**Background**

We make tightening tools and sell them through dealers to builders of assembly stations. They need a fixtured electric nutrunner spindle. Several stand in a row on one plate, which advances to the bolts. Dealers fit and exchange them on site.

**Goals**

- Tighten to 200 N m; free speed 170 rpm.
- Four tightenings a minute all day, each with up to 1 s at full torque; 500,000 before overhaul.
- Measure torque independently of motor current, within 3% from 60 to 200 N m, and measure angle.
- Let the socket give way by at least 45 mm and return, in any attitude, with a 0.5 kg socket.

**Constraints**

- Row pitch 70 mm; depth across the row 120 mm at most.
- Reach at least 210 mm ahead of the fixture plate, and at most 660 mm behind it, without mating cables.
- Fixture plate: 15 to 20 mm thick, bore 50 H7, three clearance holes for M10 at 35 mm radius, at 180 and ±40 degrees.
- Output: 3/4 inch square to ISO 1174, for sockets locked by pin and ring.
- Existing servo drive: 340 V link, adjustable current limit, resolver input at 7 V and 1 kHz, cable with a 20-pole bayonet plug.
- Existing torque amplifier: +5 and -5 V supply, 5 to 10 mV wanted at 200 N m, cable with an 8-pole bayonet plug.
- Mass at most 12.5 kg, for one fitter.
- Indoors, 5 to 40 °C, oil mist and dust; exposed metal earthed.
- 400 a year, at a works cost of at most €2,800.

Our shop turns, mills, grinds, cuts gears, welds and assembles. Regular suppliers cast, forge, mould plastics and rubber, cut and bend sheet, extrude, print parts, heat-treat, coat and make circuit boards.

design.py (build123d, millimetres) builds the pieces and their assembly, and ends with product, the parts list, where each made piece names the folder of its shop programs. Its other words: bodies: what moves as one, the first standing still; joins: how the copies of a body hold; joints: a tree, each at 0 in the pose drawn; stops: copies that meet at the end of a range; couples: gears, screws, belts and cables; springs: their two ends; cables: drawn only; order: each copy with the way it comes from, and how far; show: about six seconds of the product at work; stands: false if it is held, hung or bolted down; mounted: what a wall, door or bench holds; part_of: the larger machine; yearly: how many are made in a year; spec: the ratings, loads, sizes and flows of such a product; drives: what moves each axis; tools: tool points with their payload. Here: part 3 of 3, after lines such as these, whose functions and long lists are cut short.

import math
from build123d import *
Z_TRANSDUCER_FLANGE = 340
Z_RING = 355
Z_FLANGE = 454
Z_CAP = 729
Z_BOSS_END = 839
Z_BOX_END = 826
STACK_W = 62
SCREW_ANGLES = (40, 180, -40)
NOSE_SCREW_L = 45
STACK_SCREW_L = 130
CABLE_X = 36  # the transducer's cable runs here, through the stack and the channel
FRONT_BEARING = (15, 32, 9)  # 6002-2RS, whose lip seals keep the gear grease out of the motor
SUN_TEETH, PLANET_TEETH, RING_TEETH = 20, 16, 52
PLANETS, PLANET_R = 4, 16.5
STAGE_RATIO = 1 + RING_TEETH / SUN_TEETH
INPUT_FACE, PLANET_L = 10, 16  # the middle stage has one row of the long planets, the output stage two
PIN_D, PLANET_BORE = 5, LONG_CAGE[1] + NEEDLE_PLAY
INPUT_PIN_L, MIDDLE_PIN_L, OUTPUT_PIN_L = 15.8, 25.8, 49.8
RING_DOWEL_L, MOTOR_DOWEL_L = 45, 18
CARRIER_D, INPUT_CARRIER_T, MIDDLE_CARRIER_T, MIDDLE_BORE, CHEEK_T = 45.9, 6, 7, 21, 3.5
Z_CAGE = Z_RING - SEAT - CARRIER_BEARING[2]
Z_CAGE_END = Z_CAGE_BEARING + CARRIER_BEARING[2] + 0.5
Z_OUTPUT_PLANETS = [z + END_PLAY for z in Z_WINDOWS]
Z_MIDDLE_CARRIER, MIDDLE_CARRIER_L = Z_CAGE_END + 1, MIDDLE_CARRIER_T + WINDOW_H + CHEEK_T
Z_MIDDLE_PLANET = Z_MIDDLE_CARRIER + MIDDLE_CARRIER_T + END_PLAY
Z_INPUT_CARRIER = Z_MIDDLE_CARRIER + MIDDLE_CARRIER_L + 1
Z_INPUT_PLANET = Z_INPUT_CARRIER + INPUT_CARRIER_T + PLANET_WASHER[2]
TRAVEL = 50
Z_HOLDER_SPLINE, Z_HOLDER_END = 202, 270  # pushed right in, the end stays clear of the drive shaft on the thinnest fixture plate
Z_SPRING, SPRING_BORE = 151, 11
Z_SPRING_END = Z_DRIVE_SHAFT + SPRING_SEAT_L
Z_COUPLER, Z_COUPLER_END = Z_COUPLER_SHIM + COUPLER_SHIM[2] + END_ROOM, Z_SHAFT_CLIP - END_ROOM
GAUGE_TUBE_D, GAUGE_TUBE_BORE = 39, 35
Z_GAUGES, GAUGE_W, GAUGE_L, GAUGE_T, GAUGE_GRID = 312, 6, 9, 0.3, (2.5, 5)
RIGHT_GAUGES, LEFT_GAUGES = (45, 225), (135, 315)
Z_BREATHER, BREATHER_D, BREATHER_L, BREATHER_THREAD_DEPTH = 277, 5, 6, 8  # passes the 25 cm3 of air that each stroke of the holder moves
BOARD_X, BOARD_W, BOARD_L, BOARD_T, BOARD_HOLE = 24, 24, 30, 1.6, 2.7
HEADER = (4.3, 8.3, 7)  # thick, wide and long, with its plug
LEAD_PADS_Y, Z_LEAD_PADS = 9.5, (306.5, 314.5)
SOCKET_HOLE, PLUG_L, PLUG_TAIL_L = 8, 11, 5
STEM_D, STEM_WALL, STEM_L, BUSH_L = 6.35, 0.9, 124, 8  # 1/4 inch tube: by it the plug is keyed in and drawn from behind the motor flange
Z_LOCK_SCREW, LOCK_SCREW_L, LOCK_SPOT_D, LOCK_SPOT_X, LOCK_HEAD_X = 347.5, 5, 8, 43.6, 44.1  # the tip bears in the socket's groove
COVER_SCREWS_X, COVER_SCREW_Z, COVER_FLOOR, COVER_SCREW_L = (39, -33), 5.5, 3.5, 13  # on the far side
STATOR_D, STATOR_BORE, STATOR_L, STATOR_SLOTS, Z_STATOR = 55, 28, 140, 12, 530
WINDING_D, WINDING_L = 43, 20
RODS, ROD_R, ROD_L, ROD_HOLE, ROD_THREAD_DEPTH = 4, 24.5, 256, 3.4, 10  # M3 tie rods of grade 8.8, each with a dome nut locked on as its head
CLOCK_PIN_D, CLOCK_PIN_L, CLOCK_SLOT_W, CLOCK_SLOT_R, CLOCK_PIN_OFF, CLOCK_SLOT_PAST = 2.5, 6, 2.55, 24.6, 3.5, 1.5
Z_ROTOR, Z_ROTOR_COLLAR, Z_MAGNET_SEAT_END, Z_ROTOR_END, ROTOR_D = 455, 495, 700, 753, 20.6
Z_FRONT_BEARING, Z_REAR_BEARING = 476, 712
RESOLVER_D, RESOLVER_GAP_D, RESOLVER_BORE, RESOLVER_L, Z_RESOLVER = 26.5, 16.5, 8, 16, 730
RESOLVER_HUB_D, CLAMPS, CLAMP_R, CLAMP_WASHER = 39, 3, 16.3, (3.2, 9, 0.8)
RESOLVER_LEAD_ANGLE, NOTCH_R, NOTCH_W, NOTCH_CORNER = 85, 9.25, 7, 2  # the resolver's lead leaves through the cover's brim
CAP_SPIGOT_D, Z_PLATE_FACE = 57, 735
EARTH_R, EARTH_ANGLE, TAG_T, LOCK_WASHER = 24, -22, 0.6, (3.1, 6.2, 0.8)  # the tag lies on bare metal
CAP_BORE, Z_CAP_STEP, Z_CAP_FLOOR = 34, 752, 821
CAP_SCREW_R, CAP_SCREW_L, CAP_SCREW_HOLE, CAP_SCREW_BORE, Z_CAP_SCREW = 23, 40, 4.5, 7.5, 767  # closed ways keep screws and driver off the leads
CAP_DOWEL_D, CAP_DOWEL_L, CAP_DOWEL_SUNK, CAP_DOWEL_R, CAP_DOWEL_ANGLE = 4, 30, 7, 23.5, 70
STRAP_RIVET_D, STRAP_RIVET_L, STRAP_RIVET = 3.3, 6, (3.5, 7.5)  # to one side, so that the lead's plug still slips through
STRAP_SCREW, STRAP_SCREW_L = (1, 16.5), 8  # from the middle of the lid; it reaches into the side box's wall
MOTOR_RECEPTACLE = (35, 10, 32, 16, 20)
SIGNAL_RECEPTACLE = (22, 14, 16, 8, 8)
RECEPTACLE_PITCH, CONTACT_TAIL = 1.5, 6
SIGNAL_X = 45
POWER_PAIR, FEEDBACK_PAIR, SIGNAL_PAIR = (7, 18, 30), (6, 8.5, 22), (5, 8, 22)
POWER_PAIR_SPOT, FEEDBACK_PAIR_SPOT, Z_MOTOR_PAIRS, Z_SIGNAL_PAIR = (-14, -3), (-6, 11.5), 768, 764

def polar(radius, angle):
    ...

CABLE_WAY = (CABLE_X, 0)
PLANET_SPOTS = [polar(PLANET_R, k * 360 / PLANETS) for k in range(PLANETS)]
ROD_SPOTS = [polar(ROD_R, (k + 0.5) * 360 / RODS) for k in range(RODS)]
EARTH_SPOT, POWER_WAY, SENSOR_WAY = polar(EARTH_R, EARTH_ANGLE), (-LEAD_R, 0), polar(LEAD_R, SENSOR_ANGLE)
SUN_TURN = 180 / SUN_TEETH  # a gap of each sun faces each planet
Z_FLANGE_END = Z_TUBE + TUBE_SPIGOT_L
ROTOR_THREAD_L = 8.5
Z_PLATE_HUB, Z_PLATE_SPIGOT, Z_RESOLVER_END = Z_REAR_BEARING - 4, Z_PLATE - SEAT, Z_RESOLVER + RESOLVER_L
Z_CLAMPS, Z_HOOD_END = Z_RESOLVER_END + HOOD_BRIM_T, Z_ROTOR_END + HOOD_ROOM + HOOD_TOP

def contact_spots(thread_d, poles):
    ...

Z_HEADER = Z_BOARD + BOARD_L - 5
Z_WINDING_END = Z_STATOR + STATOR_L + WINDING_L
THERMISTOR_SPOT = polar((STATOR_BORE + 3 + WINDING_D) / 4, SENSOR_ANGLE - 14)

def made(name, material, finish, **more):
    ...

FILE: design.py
def bought(name, what, material=None, finish=None, grams=None, **more):
    given = {"material": material, "finish": finish, "grams": grams}
    return {name: {"bought": what, **{k: v for k, v in given.items() if v}, **more}}


def copies(name, count, first=1):
    return [f"{name}-{k}" for k in range(first, first + count)]


def thread(d, pitch, start, end, male=False, spot=(0, 0)):
    return [{"male": male, "d": d, "pitch": pitch, "from": [*spot, start], "to": [*spot, end]}]


def hinge(name, on, moves, z, spot=(0, 0)):
    return {"name": name, "type": "hinge", "on": on, "moves": moves, "at": [*spot, z], "axis": [0, 0, 1]}


def put(what, way=None, travel=None):
    return {"put": [what] if isinstance(what, str) else what, **({"from": list(way), "travel": travel} if way else {})}


def poured(what):
    return {"put": [what], "in_place": "poured"}


def group(name, *steps):
    return {"group": name, "steps": list(steps)}


def cable(d, finish, *points):
    return {"d": d, "finish": finish, "through": [["frame", list(point), list(way)] for point, way in points]}


TEMPERED, CASE_STEEL, C45, ALUMINIUM, SHEET = "alloy steel 42CrMo4", "case-hardening steel 16MnCr5", "steel C45", "aluminium 6061-T6", "aluminium 5052-H32"
BLACK, PAINT, GROUND = "blackened steel", "#39434d paint", "ground steel"
MOTOR = "frameless servo motor 55 x 140, three-phase, 340 V, 41 V per 1000 rpm, 3.8 A and 1.5 N m continuous, 36 A peak, 8000 rpm"
RESOLVER = "frameless resolver size 11, 2 poles, 7 V 1 kHz"
MOTOR_SOCKET = "bayonet receptacle, 20 poles, crimp contacts, 400 V, 36 A peak, M32 x 1.5"
SIGNAL_SOCKET = "bayonet receptacle, 8 poles, crimp contacts, 60 V, M16 x 1.5"
POWER_CONNECTOR = "in-line connector, keyed and latched, 4 poles, 600 V, 15 A"
FEEDBACK_CONNECTOR, SIGNAL_CONNECTOR = (f"in-line connector, keyed and latched, {poles} poles, gold contacts, 50 V" for poles in (8, 4))
THIN_BEARING = "thin section bearing 61808 C3, 40 x 52 x 7, radial, 3.4 kN"
SEALED_BEARING = "ball bearing 6002-2RS, 15 x 32 x 9, two contact seals, 14000 rpm"
HK2512, HK3016 = "drawn cup needle bearing HK2512, 25 x 32 x 12", "drawn cup needle bearing HK3016, 30 x 37 x 16"
REAR, FRONT, SIDE = (0, 0, 1), (0, 0, -1), (1, 0, 0)

# Each stage: its name, its carrier with that carrier's body and joint, its ring, its sun's joint, where its rows of planets start, their length, the cages in each
STAGES = [("Output", "Output carrier-1", "output", "spindle", "Output ring-1", "middle carrier", Z_OUTPUT_PLANETS, PLANET_L, 2),
          ("Middle", "Middle carrier-1", "middle carrier", "middle carrier", "Gear case-1", "input carrier", [Z_MIDDLE_PLANET], PLANET_L, 2),
          ("Input", "Planet carrier-1", "input carrier", "input carrier", "Gear case-1", "rotor", [Z_INPUT_PLANET], INPUT_FACE, 1)]
planet_bodies, planet_joints, gear_couples, pin_joins = {}, [], [], []
for stage, carrier, body, joint, ring_gear, sun_joint, rows, length, cages in STAGES:
    for k, (z, spot) in enumerate((z, spot) for z in rows for spot in PLANET_SPOTS):
        name = f"{stage.lower()} planet {k + 1}"
        planet_bodies[name] = [f"{stage} planet-{k + 1}", *copies(f"{stage} needle cage", cages, k * cages + 1)]
        planet_joints.append(hinge(name, body, name, z + length / 2, spot))
        gear_couples.append({"follows": name, "drive": joint, "ratio": -RING_TEETH / PLANET_TEETH, "between": [f"{stage} planet-{k + 1}", ring_gear], "planet": True})
    pin_joins += [[pin, carrier, "press"] for pin in copies(f"{stage} planet pin", PLANETS)]
    gear_couples.append({"follows": sun_joint, "drive": joint, "ratio": STAGE_RATIO, "between": [f"{stage} sun-1", f"{stage} planet-1"], "planet": True})


def loaded_planets(stage, count):
    """Steps that put each planet of a caged stage into its window, with its two needle cages held in it by grease."""
    steps = []
    for k in range(count):
        name = f"{stage.lower()} planet {k + 1}"
        steps.append(group(name, put(f"{stage} planet-{k + 1}"), *[put(cage, REAR, 20) for cage in copies(f"{stage} needle cage", 2, 2 * k + 1)]))
        steps.append(put(f"@{name}", (*polar(1, k * 360 / PLANETS), 0), 20))
    return steps


def tie_bolt(k):
    return [group(f"tie bolt {k}", put(f"Tie rod-{k}"), put(f"Tie rod nut-{k}", REAR, 10)), put(f"@tie bolt {k}", REAR, ROD_L + 20)]


CONTACTS = contact_spots(MOTOR_RECEPTACLE[2], MOTOR_RECEPTACLE[4])
Z_CONTACTS = Z_BOSS_END - MOTOR_RECEPTACLE[3] - CONTACT_TAIL
SIGNAL_CONTACTS = contact_spots(SIGNAL_RECEPTACLE[2], SIGNAL_RECEPTACLE[4])[:-1]
Z_SIGNAL_CONTACTS = Z_BOX_END - SIGNAL_RECEPTACLE[3] - CONTACT_TAIL
WINDING_R = (STATOR_BORE + 3 + WINDING_D) / 4
PHASE_WAYS = [(POWER_WAY[0] + x, y) for x, y in (polar(1.4, a) for a in (120, 0, 240))]
TAG_END = tuple(Vector(EARTH_SPOT) + Vector(polar(5.6, EARTH_ANGLE + 96)))[:2]
POWER_POLES = [(POWER_PAIR_SPOT[0], POWER_PAIR_SPOT[1] + 4.2 * (1.5 - k)) for k in range(4)]  # U, V, W, earth
POWER_COLOURS = ("red plastic", "yellow plastic", "blue plastic", "green plastic")


def pigtail(d, finish, start, radius, drop, contact):
    """Folds forward and back on its way from an in-line socket to its contact. The slack lets cap or box stand clear of the plugs."""
    x, y, z = start
    return cable(d, finish, (start, REAR), ((x + radius, y, z + radius), SIDE), ((x + 2 * radius, y, z), FRONT), ((x + 2 * radius, y, z - drop), FRONT),
                 ((x + 3 * radius, y, z - drop - radius), SIDE), ((x + 4 * radius, y, z - drop), REAR), ((x + 4 * radius, y, z - drop / 2), REAR), (contact, REAR))


def gauge_lead(angle):
    side, z = (1 if angle < 180 else -1), Z_LEAD_PADS[90 < angle < 270]
    turns = [angle, *([side * 100, side * 65] if 90 < angle < 270 else [])]
    along = [((*polar(GAUGE_TUBE_D / 2 + (1.5 if k else GAUGE_T + 0.4), a), z + (0 if k else (Z_GAUGES - z) / 2)), (*polar(1, a - side * 90), 0)) for k, a in enumerate(turns)]
    return cable(0.8, "red plastic", *along, ((BOARD_X, side * LEAD_PADS_Y, z), SIDE))


product = {
    "name": "Fixtured electric nutrunner spindle, size 62, 200 N m",
    "yearly": 400,
    "pieces": {
        **made("Socket holder", CASE_STEEL, BLACK), **made("Nose", TEMPERED, BLACK), **made("Spacer plate", C45, BLACK),
        **made("Transducer body", TEMPERED, BLACK), **made("Near gauge cover", "ABS", "#f7c93c plastic"), **made("Far gauge cover", "ABS", "#f7c93c plastic"),
        **made("Bridge board", "FR4", "green"), **made("Coupler", CASE_STEEL, GROUND), **made("Drive shaft", CASE_STEEL, "steel"),
        **made("Guide pin", C45, "steel"), **made("Holder spring", "spring steel", "steel"), **made("Output carrier", TEMPERED, "steel"),
        **made("Output ring", TEMPERED, BLACK), **made("Gear case", TEMPERED, BLACK), **made("Middle carrier", TEMPERED, "steel"), **made("Planet carrier", TEMPERED, "steel"),
        **made("Output planet", CASE_STEEL, GROUND), **made("Middle planet", CASE_STEEL, GROUND, folder="output_planet"), **made("Input planet", CASE_STEEL, GROUND),
        **made("Output sun", CASE_STEEL, GROUND), **made("Middle sun", CASE_STEEL, GROUND), **made("Input sun", CASE_STEEL, GROUND),
        **made("Thrust spacer", "spring steel", "steel"), **made("Thrust plate", "spring steel", "steel"),
        **made("Motor flange", C45, BLACK, threads=[t for spot in ROD_SPOTS for t in thread(3, 0.5, Z_FLANGE_END - Z_FLANGE, Z_FLANGE_END - Z_FLANGE - ROD_THREAD_DEPTH, spot=spot)]),
        **made("Motor tube", ALUMINIUM, PAINT),
        **made("Rotor shaft", TEMPERED, GROUND, threads=thread(8, 1.25, Z_ROTOR_END - Z_ROTOR - ROTOR_THREAD_L, Z_ROTOR_END - Z_ROTOR, male=True)),
        **made("Rear bearing plate", ALUMINIUM, PAINT), **made("Resolver cover", ALUMINIUM, "aluminium"),
        **made("Rear cap", ALUMINIUM, PAINT, threads=thread(MOTOR_RECEPTACLE[2], RECEPTACLE_PITCH, Z_CAP_FLOOR - Z_CAP, Z_BOSS_END - Z_CAP)),
        **made("Box base plate", SHEET, PAINT), **made("Side box", ALUMINIUM, "#3d4150 paint"), **made("Box lid", SHEET, "#3d4150 paint"),
        **made("Cable channel", "aluminium 6063-T6", "#dcd5b8 anodised aluminium"), **made("Plug stem", ALUMINIUM, "aluminium"),
        **made("Earth strap", SHEET, "aluminium"),
        **bought("Stator stack", MOTOR, "laminated silicon steel with copper in its slots", "steel", 1450),
        **bought("End winding", MOTOR, "copper, impregnated and taped", "copper", 65),
        **bought("Rotor magnets", MOTOR, "neodymium magnets in a glass-fibre sleeve", "black plastic", 245),
        **bought("Thermistor", "winding temperature sensor, PTC 130 C", "epoxy", "white plastic", 0.1),
        **bought("Resolver stator", RESOLVER, "laminated steel and copper", "steel", 35), **bought("Resolver rotor", RESOLVER, "laminated steel and copper", "copper", 16),
        **bought("Strain gauge", "foil shear strain gauge, 350 ohm, grid at +45 degrees", "polyimide", "#c8781e plastic", 0.02),
        **bought("Left-hand strain gauge", "foil shear strain gauge, 350 ohm, grid at -45 degrees", "polyimide", "#c8781e plastic", 0.02),
        **bought("Gauge coat", "soft potting resin for strain gauges, proof against oil and water", "polysulfide rubber", "grey rubber", 5.5),
        **bought("Cover seal", "elastic polyurethane sealant, oil resistant", "polyurethane rubber", "black rubber", 0.8),
        **bought("Lid seal", "elastic polyurethane sealant, oil resistant", "polyurethane rubber", "black rubber", 0.11),
        **bought("Front channel seal", "elastic polyurethane sealant, oil resistant", "polyurethane rubber", "black rubber", 0.03),
        **bought("Rear channel seal", "elastic polyurethane sealant, oil resistant", "polyurethane rubber", "black rubber", 0.09),
        **bought("Strap rivet", f"blind rivet 3.2 x {STRAP_RIVET_L}, aluminium with steel mandrel", "aluminium", "aluminium", 0.3),
        **bought("Breather", "sintered vent plug M5 x 6, hexagon socket", "sintered bronze", "bronze", 0.6, threads=thread(BREATHER_D, 0.8, 0, -BREATHER_L, male=True)),
        **bought("Board connector", "JST GH connector, 4 poles, header with its plug", "PA6", "white plastic", 0.3),
        **bought("Transducer socket", "miniature keyed socket, 4 poles, 8 mm", "PA6", "black plastic", 1.5),
        **bought("Transducer plug", "miniature keyed plug, 4 poles, 8 mm", "PA6", "black plastic", 1.5),
        **bought("Motor receptacle shell", MOTOR_SOCKET, "zinc alloy, nickel plated", "nickel", 30, threads=thread(MOTOR_RECEPTACLE[2], RECEPTACLE_PITCH, 0, -MOTOR_RECEPTACLE[3], male=True)),
        **bought("Motor receptacle insert", MOTOR_SOCKET, "PBT with brass contacts", "black plastic", 22),
        **bought("Signal receptacle shell", SIGNAL_SOCKET, "zinc alloy, nickel plated", "nickel", 15, threads=thread(SIGNAL_RECEPTACLE[2], RECEPTACLE_PITCH, 0, -SIGNAL_RECEPTACLE[3], male=True)),
        **bought("Signal receptacle insert", SIGNAL_SOCKET, "PBT with brass contacts", "black plastic", 4),
        **bought("Power plug", POWER_CONNECTOR, "PA6", "white plastic", 3), **bought("Power socket", POWER_CONNECTOR, "PA6", "white plastic", 4),
        **bought("Feedback plug", FEEDBACK_CONNECTOR, "PA6", "black plastic", 0.8), **bought("Feedback socket", FEEDBACK_CONNECTOR, "PA6", "black plastic", 1),
        **bought("Signal plug", SIGNAL_CONNECTOR, "PA6", "black plastic", 0.6), **bought("Signal socket", SIGNAL_CONNECTOR, "PA6", "black plastic", 0.7),
        **bought("Cable bush", "rubber bush for an 8.5 mm hole and a 6.35 mm tube", "rubber", "black rubber", 0.3),
        **bought("Rod sleeve", "glass-epoxy insulating tube 4.5 x 3.5, class F, 10 kV", "glass-fibre epoxy", "green plastic", 2.7),
        **bought("Phase lead sleeve", "silicone insulating sleeve, 5 mm bore, 2.5 kV", "silicone", "white rubber", 0.2),
        **bought("Sensor lead sleeve", "silicone insulating sleeve, 3 mm bore, 2.5 kV", "silicone", "white rubber", 0.1),
        **bought("Earth lock washer", "spring lock washer M3, DIN 127 B, 3.1 x 6.2 x 0.8", "spring steel", "zinc steel", 0.1),
        **bought("Earth tag", "ring terminal 1.5 mm2, M3", "copper", "tin", 0.5),
        **bought("Carrier bearing inner ring", THIN_BEARING, "bearing steel", GROUND, 13.3), **bought("Carrier bearing outer ring", THIN_BEARING, "bearing steel", GROUND, 18.6),
        **bought("Front bearing inner ring", SEALED_BEARING, "bearing steel", GROUND, 9), **bought("Front bearing outer ring", SEALED_BEARING, "bearing steel", GROUND, 21),
        **bought("Rear bearing inner ring", "BEARING 6001"), **bought("Rear bearing outer ring", "BEARING 6001"),
        **bought("Nose bearing cup", HK2512, "case-hardened sheet steel", "bright steel", 11), **bought("Nose bearing needles", HK2512, "bearing steel 100Cr6", "bright steel", 9),
        **bought("Coupler bearing cup", HK3016, "case-hardened sheet steel", "bright steel", 17), **bought("Coupler bearing needles", HK3016, "bearing steel 100Cr6", "bright steel", 14),
        **bought("Output needle cage", "needle bearing cage K5x8x8", "bearing steel 100Cr6", "bright steel", 0.7),
        **bought("Middle needle cage", "needle bearing cage K5x8x8", "bearing steel 100Cr6", "bright steel", 0.7),
        **bought("Input needle cage", "needle bearing cage K5x8x10", "bearing steel 100Cr6", "bright steel", 0.9),
        **{name: entry for stem, length in (("Output planet pin", OUTPUT_PIN_L), ("Middle planet pin", MIDDLE_PIN_L), ("Input planet pin", INPUT_PIN_L))
           for name, entry in bought(stem, f"needle roller 5 x {length} G2, DIN 5402-3", "bearing steel 100Cr6, 60 HRC", GROUND, round(0.154 * length, 1)).items()},
        **{name: entry for stem, d, length in (("Ring dowel", PIN_D, RING_DOWEL_L), ("Motor dowel", PIN_D, MOTOR_DOWEL_L), ("Cap dowel", CAP_DOWEL_D, CAP_DOWEL_L), ("Tube dowel", CLOCK_PIN_D, CLOCK_PIN_L))
           for name, entry in bought(stem, f"hardened dowel pin {d} m6 x {length}, steel, ISO 8734", "hardened steel, 60 HRC", GROUND, round(0.00616 * d**2 * length, 2)).items()},
        **bought("Coupler shim", "shim ring 26 x 37 x 1, steel, DIN 988", "steel strip, cold rolled", "steel", 4.3),
        **bought("Planet washer", "shim ring 5 x 10 x 0.5, steel, DIN 988", "steel strip, cold rolled", "steel", 0.23),
        **bought("Collar washer", "support ring S 25 x 35 x 2, hardened, DIN 988", "spring steel", GROUND, 7.4),
        **bought("Stop washer", "hardened thrust washer LS2542, 25 x 42 x 3", "bearing steel 100Cr6", GROUND, 21),
        **bought("Wave washer", "wave spring washer for bearing 6001, 27.6 x 23 x 0.3, 40 N", "spring steel", "bright steel", 0.43, flexible=True),
        **bought("Resolver clamp washer", "large or penny washer ISO7093 M3, 9 x 0.8, zinc steel", "steel", "zinc steel", 0.35),
        **bought("Gear circlip", "bore circlip DIN 472 52 x 2, groove 55 x 2.15", "spring steel", BLACK, 8.8, flexible=True),
        **bought("Stop circlip", "bore circlip DIN 472 42 x 1.75, groove 44.5 x 1.85", "spring steel", BLACK, 5.4, flexible=True),
        **bought("Coupler circlip", "bore circlip DIN 472 37 x 1.5, groove 39 x 1.6", "spring steel", BLACK, 3.7, flexible=True),
        **bought("Bearing circlip", "bore circlip DIN 472 32 x 1.2, groove 33.7 x 1.3", "spring steel", BLACK, 2.3, flexible=True),
        **bought("Rear circlip", "bore circlip DIN 472 28 x 1.2, groove 29.4 x 1.3", "spring steel", BLACK, 1.8, flexible=True),
        **bought("Rotor circlip", "shaft circlip DIN 471 15 x 1, groove 14.3 x 1.1", "spring steel", BLACK, 0.7, flexible=True),
        **bought("Drive shaft circlip", "shaft circlip DIN 471 24 x 1.2, groove 22.9 x 1.3", "spring steel", BLACK, 1.8, flexible=True),
        **bought("Sun key", "parallel key DIN6885 A 2 x 2 x 16, steel C45", C45, "bright steel", 0.5),
        **bought("Nose seal", "rotary shaft seal G25x32x4, nbr", "rubber", "black rubber", 1.3),
        **bought("Ring O-ring", "ORING 53x1.5"), **bought("Flange O-ring", "ORING 49x1.5"), **bought("Cap O-ring", "ORING 54x1.5"),
        **bought("Pilot O-ring", "ORING 42x1.5"), **bought("Tube O-ring", "ORING 55x1"),
        **bought("Nose screw", f"ISO4762 M10x{NOSE_SCREW_L}", finish=BLACK), **bought("Stack screw", f"ISO4762 M8x{STACK_SCREW_L}", finish=BLACK),
        **bought("Lock screw", f"ISO4762 M4x{LOCK_SCREW_L}", finish=BLACK), **bought("Cap screw", f"ISO4762 M4x{CAP_SCREW_L}", finish=BLACK),
        **bought("Box screw", "ISO4762 M3x40", finish=BLACK), **bought("Lid screw", "ISO7380 M2.5x6", finish="zinc steel"),
        **bought("Board screw", "ISO4762 M2.5x6"), **bought("Resolver clamp screw", "ISO4762 M3x6"), **bought("Earth screw", "ISO4762 M3x6"), **bought("Strap screw", f"ISO4762 M3x{STRAP_SCREW_L}"),
        **bought("Cover screw", f"TAPPING 2.9x{COVER_SCREW_L}"), **bought("Tie rod", f"ROD M3x{ROD_L}"), **bought("Tie rod nut", "DIN1587 M3"), **bought("Resolver nut", "ISO4035 M8"),
    },
    "bodies": {
        "frame": ["Transducer body-1"],
        "output": ["Output carrier-1", "Drive shaft-1", "Drive shaft circlip-1", "Guide pin-1", "Coupler-1", "Holder spring-1", *copies("Carrier bearing inner ring", 2),
                   *copies("Output planet pin", PLANETS)],
        "holder": ["Socket holder-1"],
        "middle carrier": ["Middle carrier-1", "Output sun-1", "Thrust spacer-1", *copies("Middle planet pin", PLANETS)],
        "input carrier": ["Planet carrier-1", "Middle sun-1", "Thrust spacer-2", *copies("Input planet pin", PLANETS), *copies("Planet washer", PLANETS)],
        "rotor": ["Rotor shaft-1", "Rotor magnets-1", "Input sun-1", "Sun key-1", "Rotor circlip-1", "Front bearing inner ring-1", "Rear bearing inner ring-1", "Resolver rotor-1", "Resolver nut-1"],
        **planet_bodies,
    },

    # All metal threads, the resolver's nut and the receptacles go in with threadlocker, which also seals them and the heads of cap and cover screws; the earth and strap screws go in dry.
    # Nose and stack screws are of grade 12.9, at 60 and 35 N m: the nose's grip on the plate holds 378 N m. The threadlocker is not listed as a join
    "joins": [
        *[[name, "Transducer body-1", "glue"] for name in (*copies("Strain gauge", 2), *copies("Left-hand strain gauge", 2), "Gauge coat-1", "Cover seal-1")],
        ["Transducer socket-1", "Transducer body-1", "glue"],  # bedded in the cover's sealant
        *[[name, "Transducer body-1", "press"] for name in copies("Coupler bearing cup", 2)],
        *[[name, "Nose-1", "press"] for name in (*copies("Nose bearing cup", 2), "Nose seal-1")],
        *[[name, "Output carrier-1", "press"] for name in copies("Carrier bearing inner ring", 2)],
        *[[name, "Rotor shaft-1", "press"] for name in ("Input sun-1", "Front bearing inner ring-1", "Rear bearing inner ring-1")],
        *[[name, "Motor tube-1", "press"] for name in ("Stator stack-1", *copies("Tube dowel", 3))],
        *[[name, "Stator stack-1", "glue"] for name in copies("Rod sleeve", RODS)],
        *pin_joins,
        ["Board connector-1", "Bridge board-1", "solder"],
        ["Transducer plug-1", "Transducer socket-1", "press"],  # plugged in
        ["Transducer plug-1", "Plug stem-1", "glue"], ["Cable bush-1", "Plug stem-1", "glue"],
        ["Near gauge cover-1", "Transducer body-1", "clamp"], ["Far gauge cover-1", "Transducer body-1", "clamp"],
        ["Phase lead sleeve-1", "Rear bearing plate-1", "press"], ["Sensor lead sleeve-1", "Rear bearing plate-1", "press"],
        ["Holder spring-1", "Drive shaft-1", "press"], ["Guide pin-1", "Drive shaft-1", "press"], ["Cap dowel-1", "Rear bearing plate-1", "press"],
        ["Ring dowel-1", "Transducer body-1", "press"], ["Motor dowel-1", "Motor flange-1", "press"], ["Cable bush-1", "Motor flange-1", "press"],
        ["Output sun-1", "Middle carrier-1", "press"], ["Middle sun-1", "Planet carrier-1", "press"],
        ["Rotor magnets-1", "Rotor shaft-1", "glue"], ["Thermistor-1", "End winding-2", "glue"],
        ["Lid seal-1", "Side box-1", "glue"], ["Front channel seal-1", "Motor flange-1", "glue"], ["Rear channel seal-1", "Cable channel-1", "glue"],
        ["Strap rivet-1", "Cable channel-1", "press"],  # set in its hole, with the strap under its head
    ],
    "joints": [
        hinge("spindle", "frame", "output", (Z_CAGE + Z_CAGE_END) / 2),
        {"name": "holder travel", "type": "slide", "on": "output", "moves": "holder", "at": [0, 0, (Z_COUPLER + Z_HOLDER_END) / 2], "axis": [0, 0, 1], "range": [0, TRAVEL]},
        # These two carriers have no bearings: they float, centred by their planets' teeth
        hinge("middle carrier", "frame", "middle carrier", Z_MIDDLE_CARRIER + MIDDLE_CARRIER_T / 2),
        hinge("input carrier", "frame", "input carrier", Z_INPUT_CARRIER + INPUT_CARRIER_T / 2),
        hinge("rotor", "frame", "rotor", Z_FRONT_BEARING + FRONT_BEARING[2] / 2),
        *planet_joints,
    ],
    "stops": [{"joint": "holder travel", "at": 0, "between": ["Socket holder-1", "Collar washer-1"]},
              {"joint": "holder travel", "at": TRAVEL, "between": ["Socket holder-1", "Stop washer-1"]}],
    "couples": gear_couples,
    "springs": [{"copy": "Holder spring-1", "from": ["holder", [0, 0, Z_SPRING]], "to": ["output", [0, 0, Z_SPRING_END]]}],
    # 0.39 N m/A x 46.66 x 90% gives 200 N m at 12.2 A and 245 N m at 15 A, where the drive must limit to protect gears and holder; 170 rpm free.
    # Rated is the torque at the end of a tightening, held for a second or so; all day the motor's 3.8 A gives 63 N m
    "drives": [{"joint": "spindle", "by": ["Stator stack-1", "Rotor magnets-1"], "rated": 200, "peak": 245, "speed": 1020, "brake": False}],
    "tools": [{"on": "Socket holder-1", "at": [0, 0, 0], "payload_kg": 0.5}],
    # Supply, all from the servo drive in the station's cabinet, which holds the fuses, and whose emergency stop cuts the drive's supply:
    #   340 V link, 3.8 A continuous, 15 A peak: motor phases U, V, W and earth (1.5 mm2) by the power plug to the 20-pole receptacle; earth to the rear plate, and on through the bare joint faces
    #   7 V 1 kHz, 50 mA: resolver primary, with sine and cosine back, by a six-core lead and the feedback plug to the 20-pole receptacle
    #   15 V, 2 mA: winding temperature sensor, by a twin lead and the feedback plug to the 20-pole receptacle
    #   +5 and -5 V, 27 mA: gauge bridge, 5.9 mV at 200 N m, by the board, the stack's plug, a screened cable and the signal plug to the 8-pole receptacle
    "cables": [
        *[cable(2.2, colour, ((*polar(WINDING_R, 180 + 14 * (k - 1)), Z_WINDING_END), REAR), ((*way, Z_PLATE_SPIGOT), REAR), ((*way, Z_CLAMPS - 4), REAR), ((*pole, Z_MOTOR_PAIRS), REAR))
          for k, (way, pole, colour) in enumerate(zip(PHASE_WAYS, POWER_POLES, POWER_COLOURS))],
        cable(2.2, POWER_COLOURS[3], ((*TAG_END, Z_PLATE_FACE + 6), REAR), ((TAG_END[0] - 15, -7, Z_HOOD_END + 2), (-1, -0.2, 0)), ((POWER_POLES[3][0] + 11, POWER_POLES[3][1], Z_HOOD_END + 2), (-1, 0, 0)),
              ((*POWER_POLES[3], Z_MOTOR_PAIRS), REAR)),
        cable(1.4, "white plastic", ((*THERMISTOR_SPOT, Z_WINDING_END + 2.5), REAR), ((*SENSOR_WAY, Z_PLATE_SPIGOT), REAR), ((*SENSOR_WAY, Z_RESOLVER_END), REAR),
              ((FEEDBACK_PAIR_SPOT[0], FEEDBACK_PAIR_SPOT[1] - 2.4, Z_MOTOR_PAIRS), REAR)),
        cable(3, "grey plastic", ((*polar((RESOLVER_D + RESOLVER_GAP_D) / 4, RESOLVER_LEAD_ANGLE), Z_RESOLVER_END), REAR), ((FEEDBACK_PAIR_SPOT[0], FEEDBACK_PAIR_SPOT[1] + 1.2, Z_MOTOR_PAIRS), REAR)),
        *[pigtail(2.2, colour, (*pole, Z_MOTOR_PAIRS + POWER_PAIR[2]), 7.5, 24, (*CONTACTS[k], Z_CONTACTS)) for pole, colour, k in zip(POWER_POLES, POWER_COLOURS, (0, 12, 11, 10))],
        *[pigtail(1.2, "white plastic", (FEEDBACK_PAIR_SPOT[0], FEEDBACK_PAIR_SPOT[1] + 1.6 * (n - 1.5), Z_MOTOR_PAIRS + FEEDBACK_PAIR[2]), 4.5, 24, (*CONTACTS[k], Z_CONTACTS)) for n, k in enumerate((1, 13, 2, 3))],
        cable(3, "grey plastic", ((*CABLE_WAY, Z_RING + PLUG_L + PLUG_TAIL_L), REAR), ((*CABLE_WAY, Z_RING + PLUG_L + STEM_L), REAR), ((*CABLE_WAY, Z_SIGNAL_PAIR), REAR)),
        *[pigtail(1.2, "white plastic", (CABLE_X, 1.5 * side, Z_SIGNAL_PAIR + SIGNAL_PAIR[2]), 5, 16, (SIGNAL_X + SIGNAL_CONTACTS[side][0], SIGNAL_CONTACTS[side][1], Z_SIGNAL_CONTACTS)) for side in (-1, 1)],
        cable(2, "grey plastic", ((BOARD_X + BOARD_T + HEADER[0] / 2, 0, Z_HEADER + HEADER[2]), REAR), ((*CABLE_WAY, Z_TRANSDUCER_FLANGE), REAR)),
        *[gauge_lead(angle) for angle in RIGHT_GAUGES + LEFT_GAUGES],
    ],
    "order": [
        put("Transducer body-1"),
        *[put(f"{name}-{k + 1}", (*polar(1, a), 0), 35) for name, angles in (("Strain gauge", RIGHT_GAUGES), ("Left-hand strain gauge", LEFT_GAUGES)) for k, a in enumerate(angles)],
        group("board", put("Bridge board-1"), put("Board connector-1", SIDE, 10)),
        put("@board", SIDE, 30), put(copies("Board screw", 2), SIDE, 30), poured("Gauge coat-1"),
        put("Transducer socket-1", REAR, 20), put("Lock screw-1", SIDE, 10), put("Breather-1", SIDE, 10),
        put("Near gauge cover-1", (0, -1, 0), 40), put("Far gauge cover-1", (0, 1, 0), 40), put(copies("Cover screw", 2), (0, 1, 0), 40), poured("Cover seal-1"),
        put(["Coupler bearing cup-1", "Coupler bearing needles-1"], FRONT, 25), put(["Coupler bearing cup-2", "Coupler bearing needles-2"], REAR, 35),
        put("Ring dowel-1", REAR, 15),
        group("drive shaft", put("Drive shaft-1"), put("Guide pin-1", FRONT, 20), put("Drive shaft circlip-1", REAR, 20)),
        group("output ring", put("Output ring-1"), put("Ring O-ring-1", FRONT, 10), put("Ring O-ring-2", REAR, 10)),
        # The output stage is a cartridge with its ring. For repair the carrier is pressed out of the ring, which strips the rear bearing
        group("output stage", put("Output carrier-1"), *loaded_planets("Output", 2 * PLANETS), put(copies("Output planet pin", PLANETS), REAR, 55),
              put(["Carrier bearing inner ring-1", "Carrier bearing outer ring-1"], FRONT, 12), put("@output ring", REAR, 60),
              put(["Carrier bearing inner ring-2", "Carrier bearing outer ring-2"], REAR, 12), put("@drive shaft", FRONT, 20)),
        put("@output stage", REAR, 180), put("Gear case-1", REAR, 20),
        group("middle stage", put("Middle carrier-1"), put("Output sun-1", FRONT, 12), *loaded_planets("Middle", PLANETS), put(copies("Middle planet pin", PLANETS), REAR, 30),
              put("Thrust spacer-1", FRONT, 50)),
        put("@middle stage", REAR, 110),
        group("input stage", put("Planet carrier-1"), put("Middle sun-1", FRONT, 12), put(copies("Input planet pin", PLANETS), REAR, 12), put(copies("Planet washer", PLANETS), REAR, 20),
              put(copies("Input planet", PLANETS), REAR, 20), put(copies("Input needle cage", PLANETS), REAR, 20), put("Thrust spacer-2", FRONT, 50)),
        put("@input stage", REAR, 60), put("Thrust plate-1", REAR, 20), put("Gear circlip-1", REAR, 20),
        group("rotor", put("Rotor shaft-1"), put("Rotor magnets-1", REAR, 240), put("Sun key-1", (*polar(1, SUN_TURN), 0), 10)),
        group("wound stator", put(["Stator stack-1", *copies("End winding", 2)]), put("Thermistor-1", REAR, 30),
              *[put(f"Rod sleeve-{k + 1}", (x / ROD_R, y / ROD_R, 0), 10) for k, (x, y) in enumerate(ROD_SPOTS)]),
        group("stator", put("Motor tube-1"), put(copies("Tube dowel", 3), SIDE, 10), put("@wound stator", REAR, 240)),
        group("rear plate", put("Rear bearing plate-1"), put("Cap dowel-1", REAR, 20), put("Wave washer-1", FRONT, 20), put(["Rear bearing inner ring-1", "Rear bearing outer ring-1"], FRONT, 20),
              put("Rear circlip-1", FRONT, 10), put(["Phase lead sleeve-1", "Sensor lead sleeve-1"], REAR, 35), put("Tube O-ring-2", FRONT, 20)),
        group("cap", put("Rear cap-1"), put(["Motor receptacle shell-1", "Motor receptacle insert-1"], REAR, 30)),
        # The rotor is held between centres, and a 0.3 foil round its magnets guides the stator on; the foil is drawn out before the rear plate goes on.
        # A receptacle is screwed in with its pigtails free; these are plugged to the leads while cap or box still stands off
        group("motor", put("Motor flange-1"), put("Motor dowel-1", FRONT, 15),
              put(["Front bearing inner ring-1", "Front bearing outer ring-1"], FRONT, 40), put("Bearing circlip-1", FRONT, 30),
              put("@rotor", REAR, 40), put("Rotor circlip-1", FRONT, 30), put("Input sun-1", FRONT, 30), put("Flange O-ring-1", FRONT, 20),
              put("Tube O-ring-1", REAR, 275), put("@stator", REAR, 275), put("@rear plate", REAR, 50), *[step for k in range(RODS) for step in tie_bolt(k + 1)],
              put(["Resolver stator-1", "Resolver rotor-1"], REAR, 30), put("Resolver nut-1", REAR, 10), put("Resolver cover-1", REAR, 15),
              put(copies("Resolver clamp washer", CLAMPS), REAR, 10), put(copies("Resolver clamp screw", CLAMPS), REAR, 15),
              put("Earth tag-1", REAR, 20), put("Earth lock washer-1", REAR, 20), put("Earth screw-1", REAR, 25), put("Cap O-ring-1", REAR, 35),
              put(["Power plug-1", "Power socket-1"], REAR, 10), put(["Feedback plug-1", "Feedback socket-1"], REAR, 10),
              put("@cap", REAR, 75), put(copies("Cap screw", 2), REAR, 115)),
        put("@motor", REAR, 30),
        *[{"put": [f"Stack screw-{k + 1}"], "path": [[0, 0, STACK_SCREW_L + 5], [*polar(30, a), 0]]} for k, a in enumerate(SCREW_ANGLES)],
        # The lead goes in whole and can be drawn again with the stack shut; its small rear plug slips through the channel
        group("signal lead", put("Plug stem-1"), put("Transducer plug-1", FRONT, 10), put("Cable bush-1", REAR, 40)),
        group("channel", put("Cable channel-1"), put("Earth strap-1", SIDE, 10), put("Strap rivet-1", SIDE, 15)),
        put("@signal lead", REAR, 120), poured("Front channel seal-1"), put("@channel", REAR, 30), put("Box base plate-1", REAR, 80), put(["Signal plug-1", "Signal socket-1"], REAR, 10),
        poured("Rear channel seal-1"),
        group("box", put("Side box-1"), put(["Signal receptacle shell-1", "Signal receptacle insert-1"], REAR, 20), poured("Lid seal-1"), put("Box lid-1", FRONT, 10), put(copies("Lid screw", 4), FRONT, 10)),
        put("@box", REAR, 75), put(copies("Box screw", 4), SIDE, 45), put("Earth lock washer-2", FRONT, 20), put("Strap screw-1", FRONT, 25),
        put("Coupler-1", FRONT, 140), put("Coupler shim-1", FRONT, 40), put("Coupler circlip-1", FRONT, 40), put("Holder spring-1", FRONT, 120),
        put("Pilot O-ring-1", FRONT, 100), put("Spacer plate-1", FRONT, 110),
        group("nose", put("Nose-1"), put(["Nose bearing cup-2", "Nose bearing needles-2"], FRONT, 35), put(["Nose bearing cup-1", "Nose bearing needles-1"], FRONT, 20),
              put("Nose seal-1", FRONT, 10), put("Collar washer-1", REAR, 80), put("Socket holder-1", REAR, 255), put("Stop washer-1", REAR, 45), put("Stop circlip-1", REAR, 45)),
        put("@nose", FRONT, 125), put(copies("Nose screw", 3), FRONT, 50),
    ],
    "show": [{"move": {"holder travel": 45, "spindle": 90}, "seconds": 1.2}, {"move": {"holder travel": 20, "spindle": 1170}, "seconds": 2.2, "steady": True},
             {"move": {"holder travel": 19, "spindle": 1260}, "seconds": 1.5}, {"move": {"spindle": 1250}, "seconds": 0.4}, {"move": {"holder travel": 0}, "seconds": 0.9}],
    "stands": False,
    "mounted": ["Spacer plate-1"],  # in service the station's fixture plate takes this plate's place
    "part_of": "tightening station",
    "spec": {"grams": 10000, "size": [None, STACK_W, Z_BOSS_END + MOTOR_RECEPTACLE[1]], "volts": 340,
             "loads": [{"joint": "spindle", "newton_metres": 200}]},
}
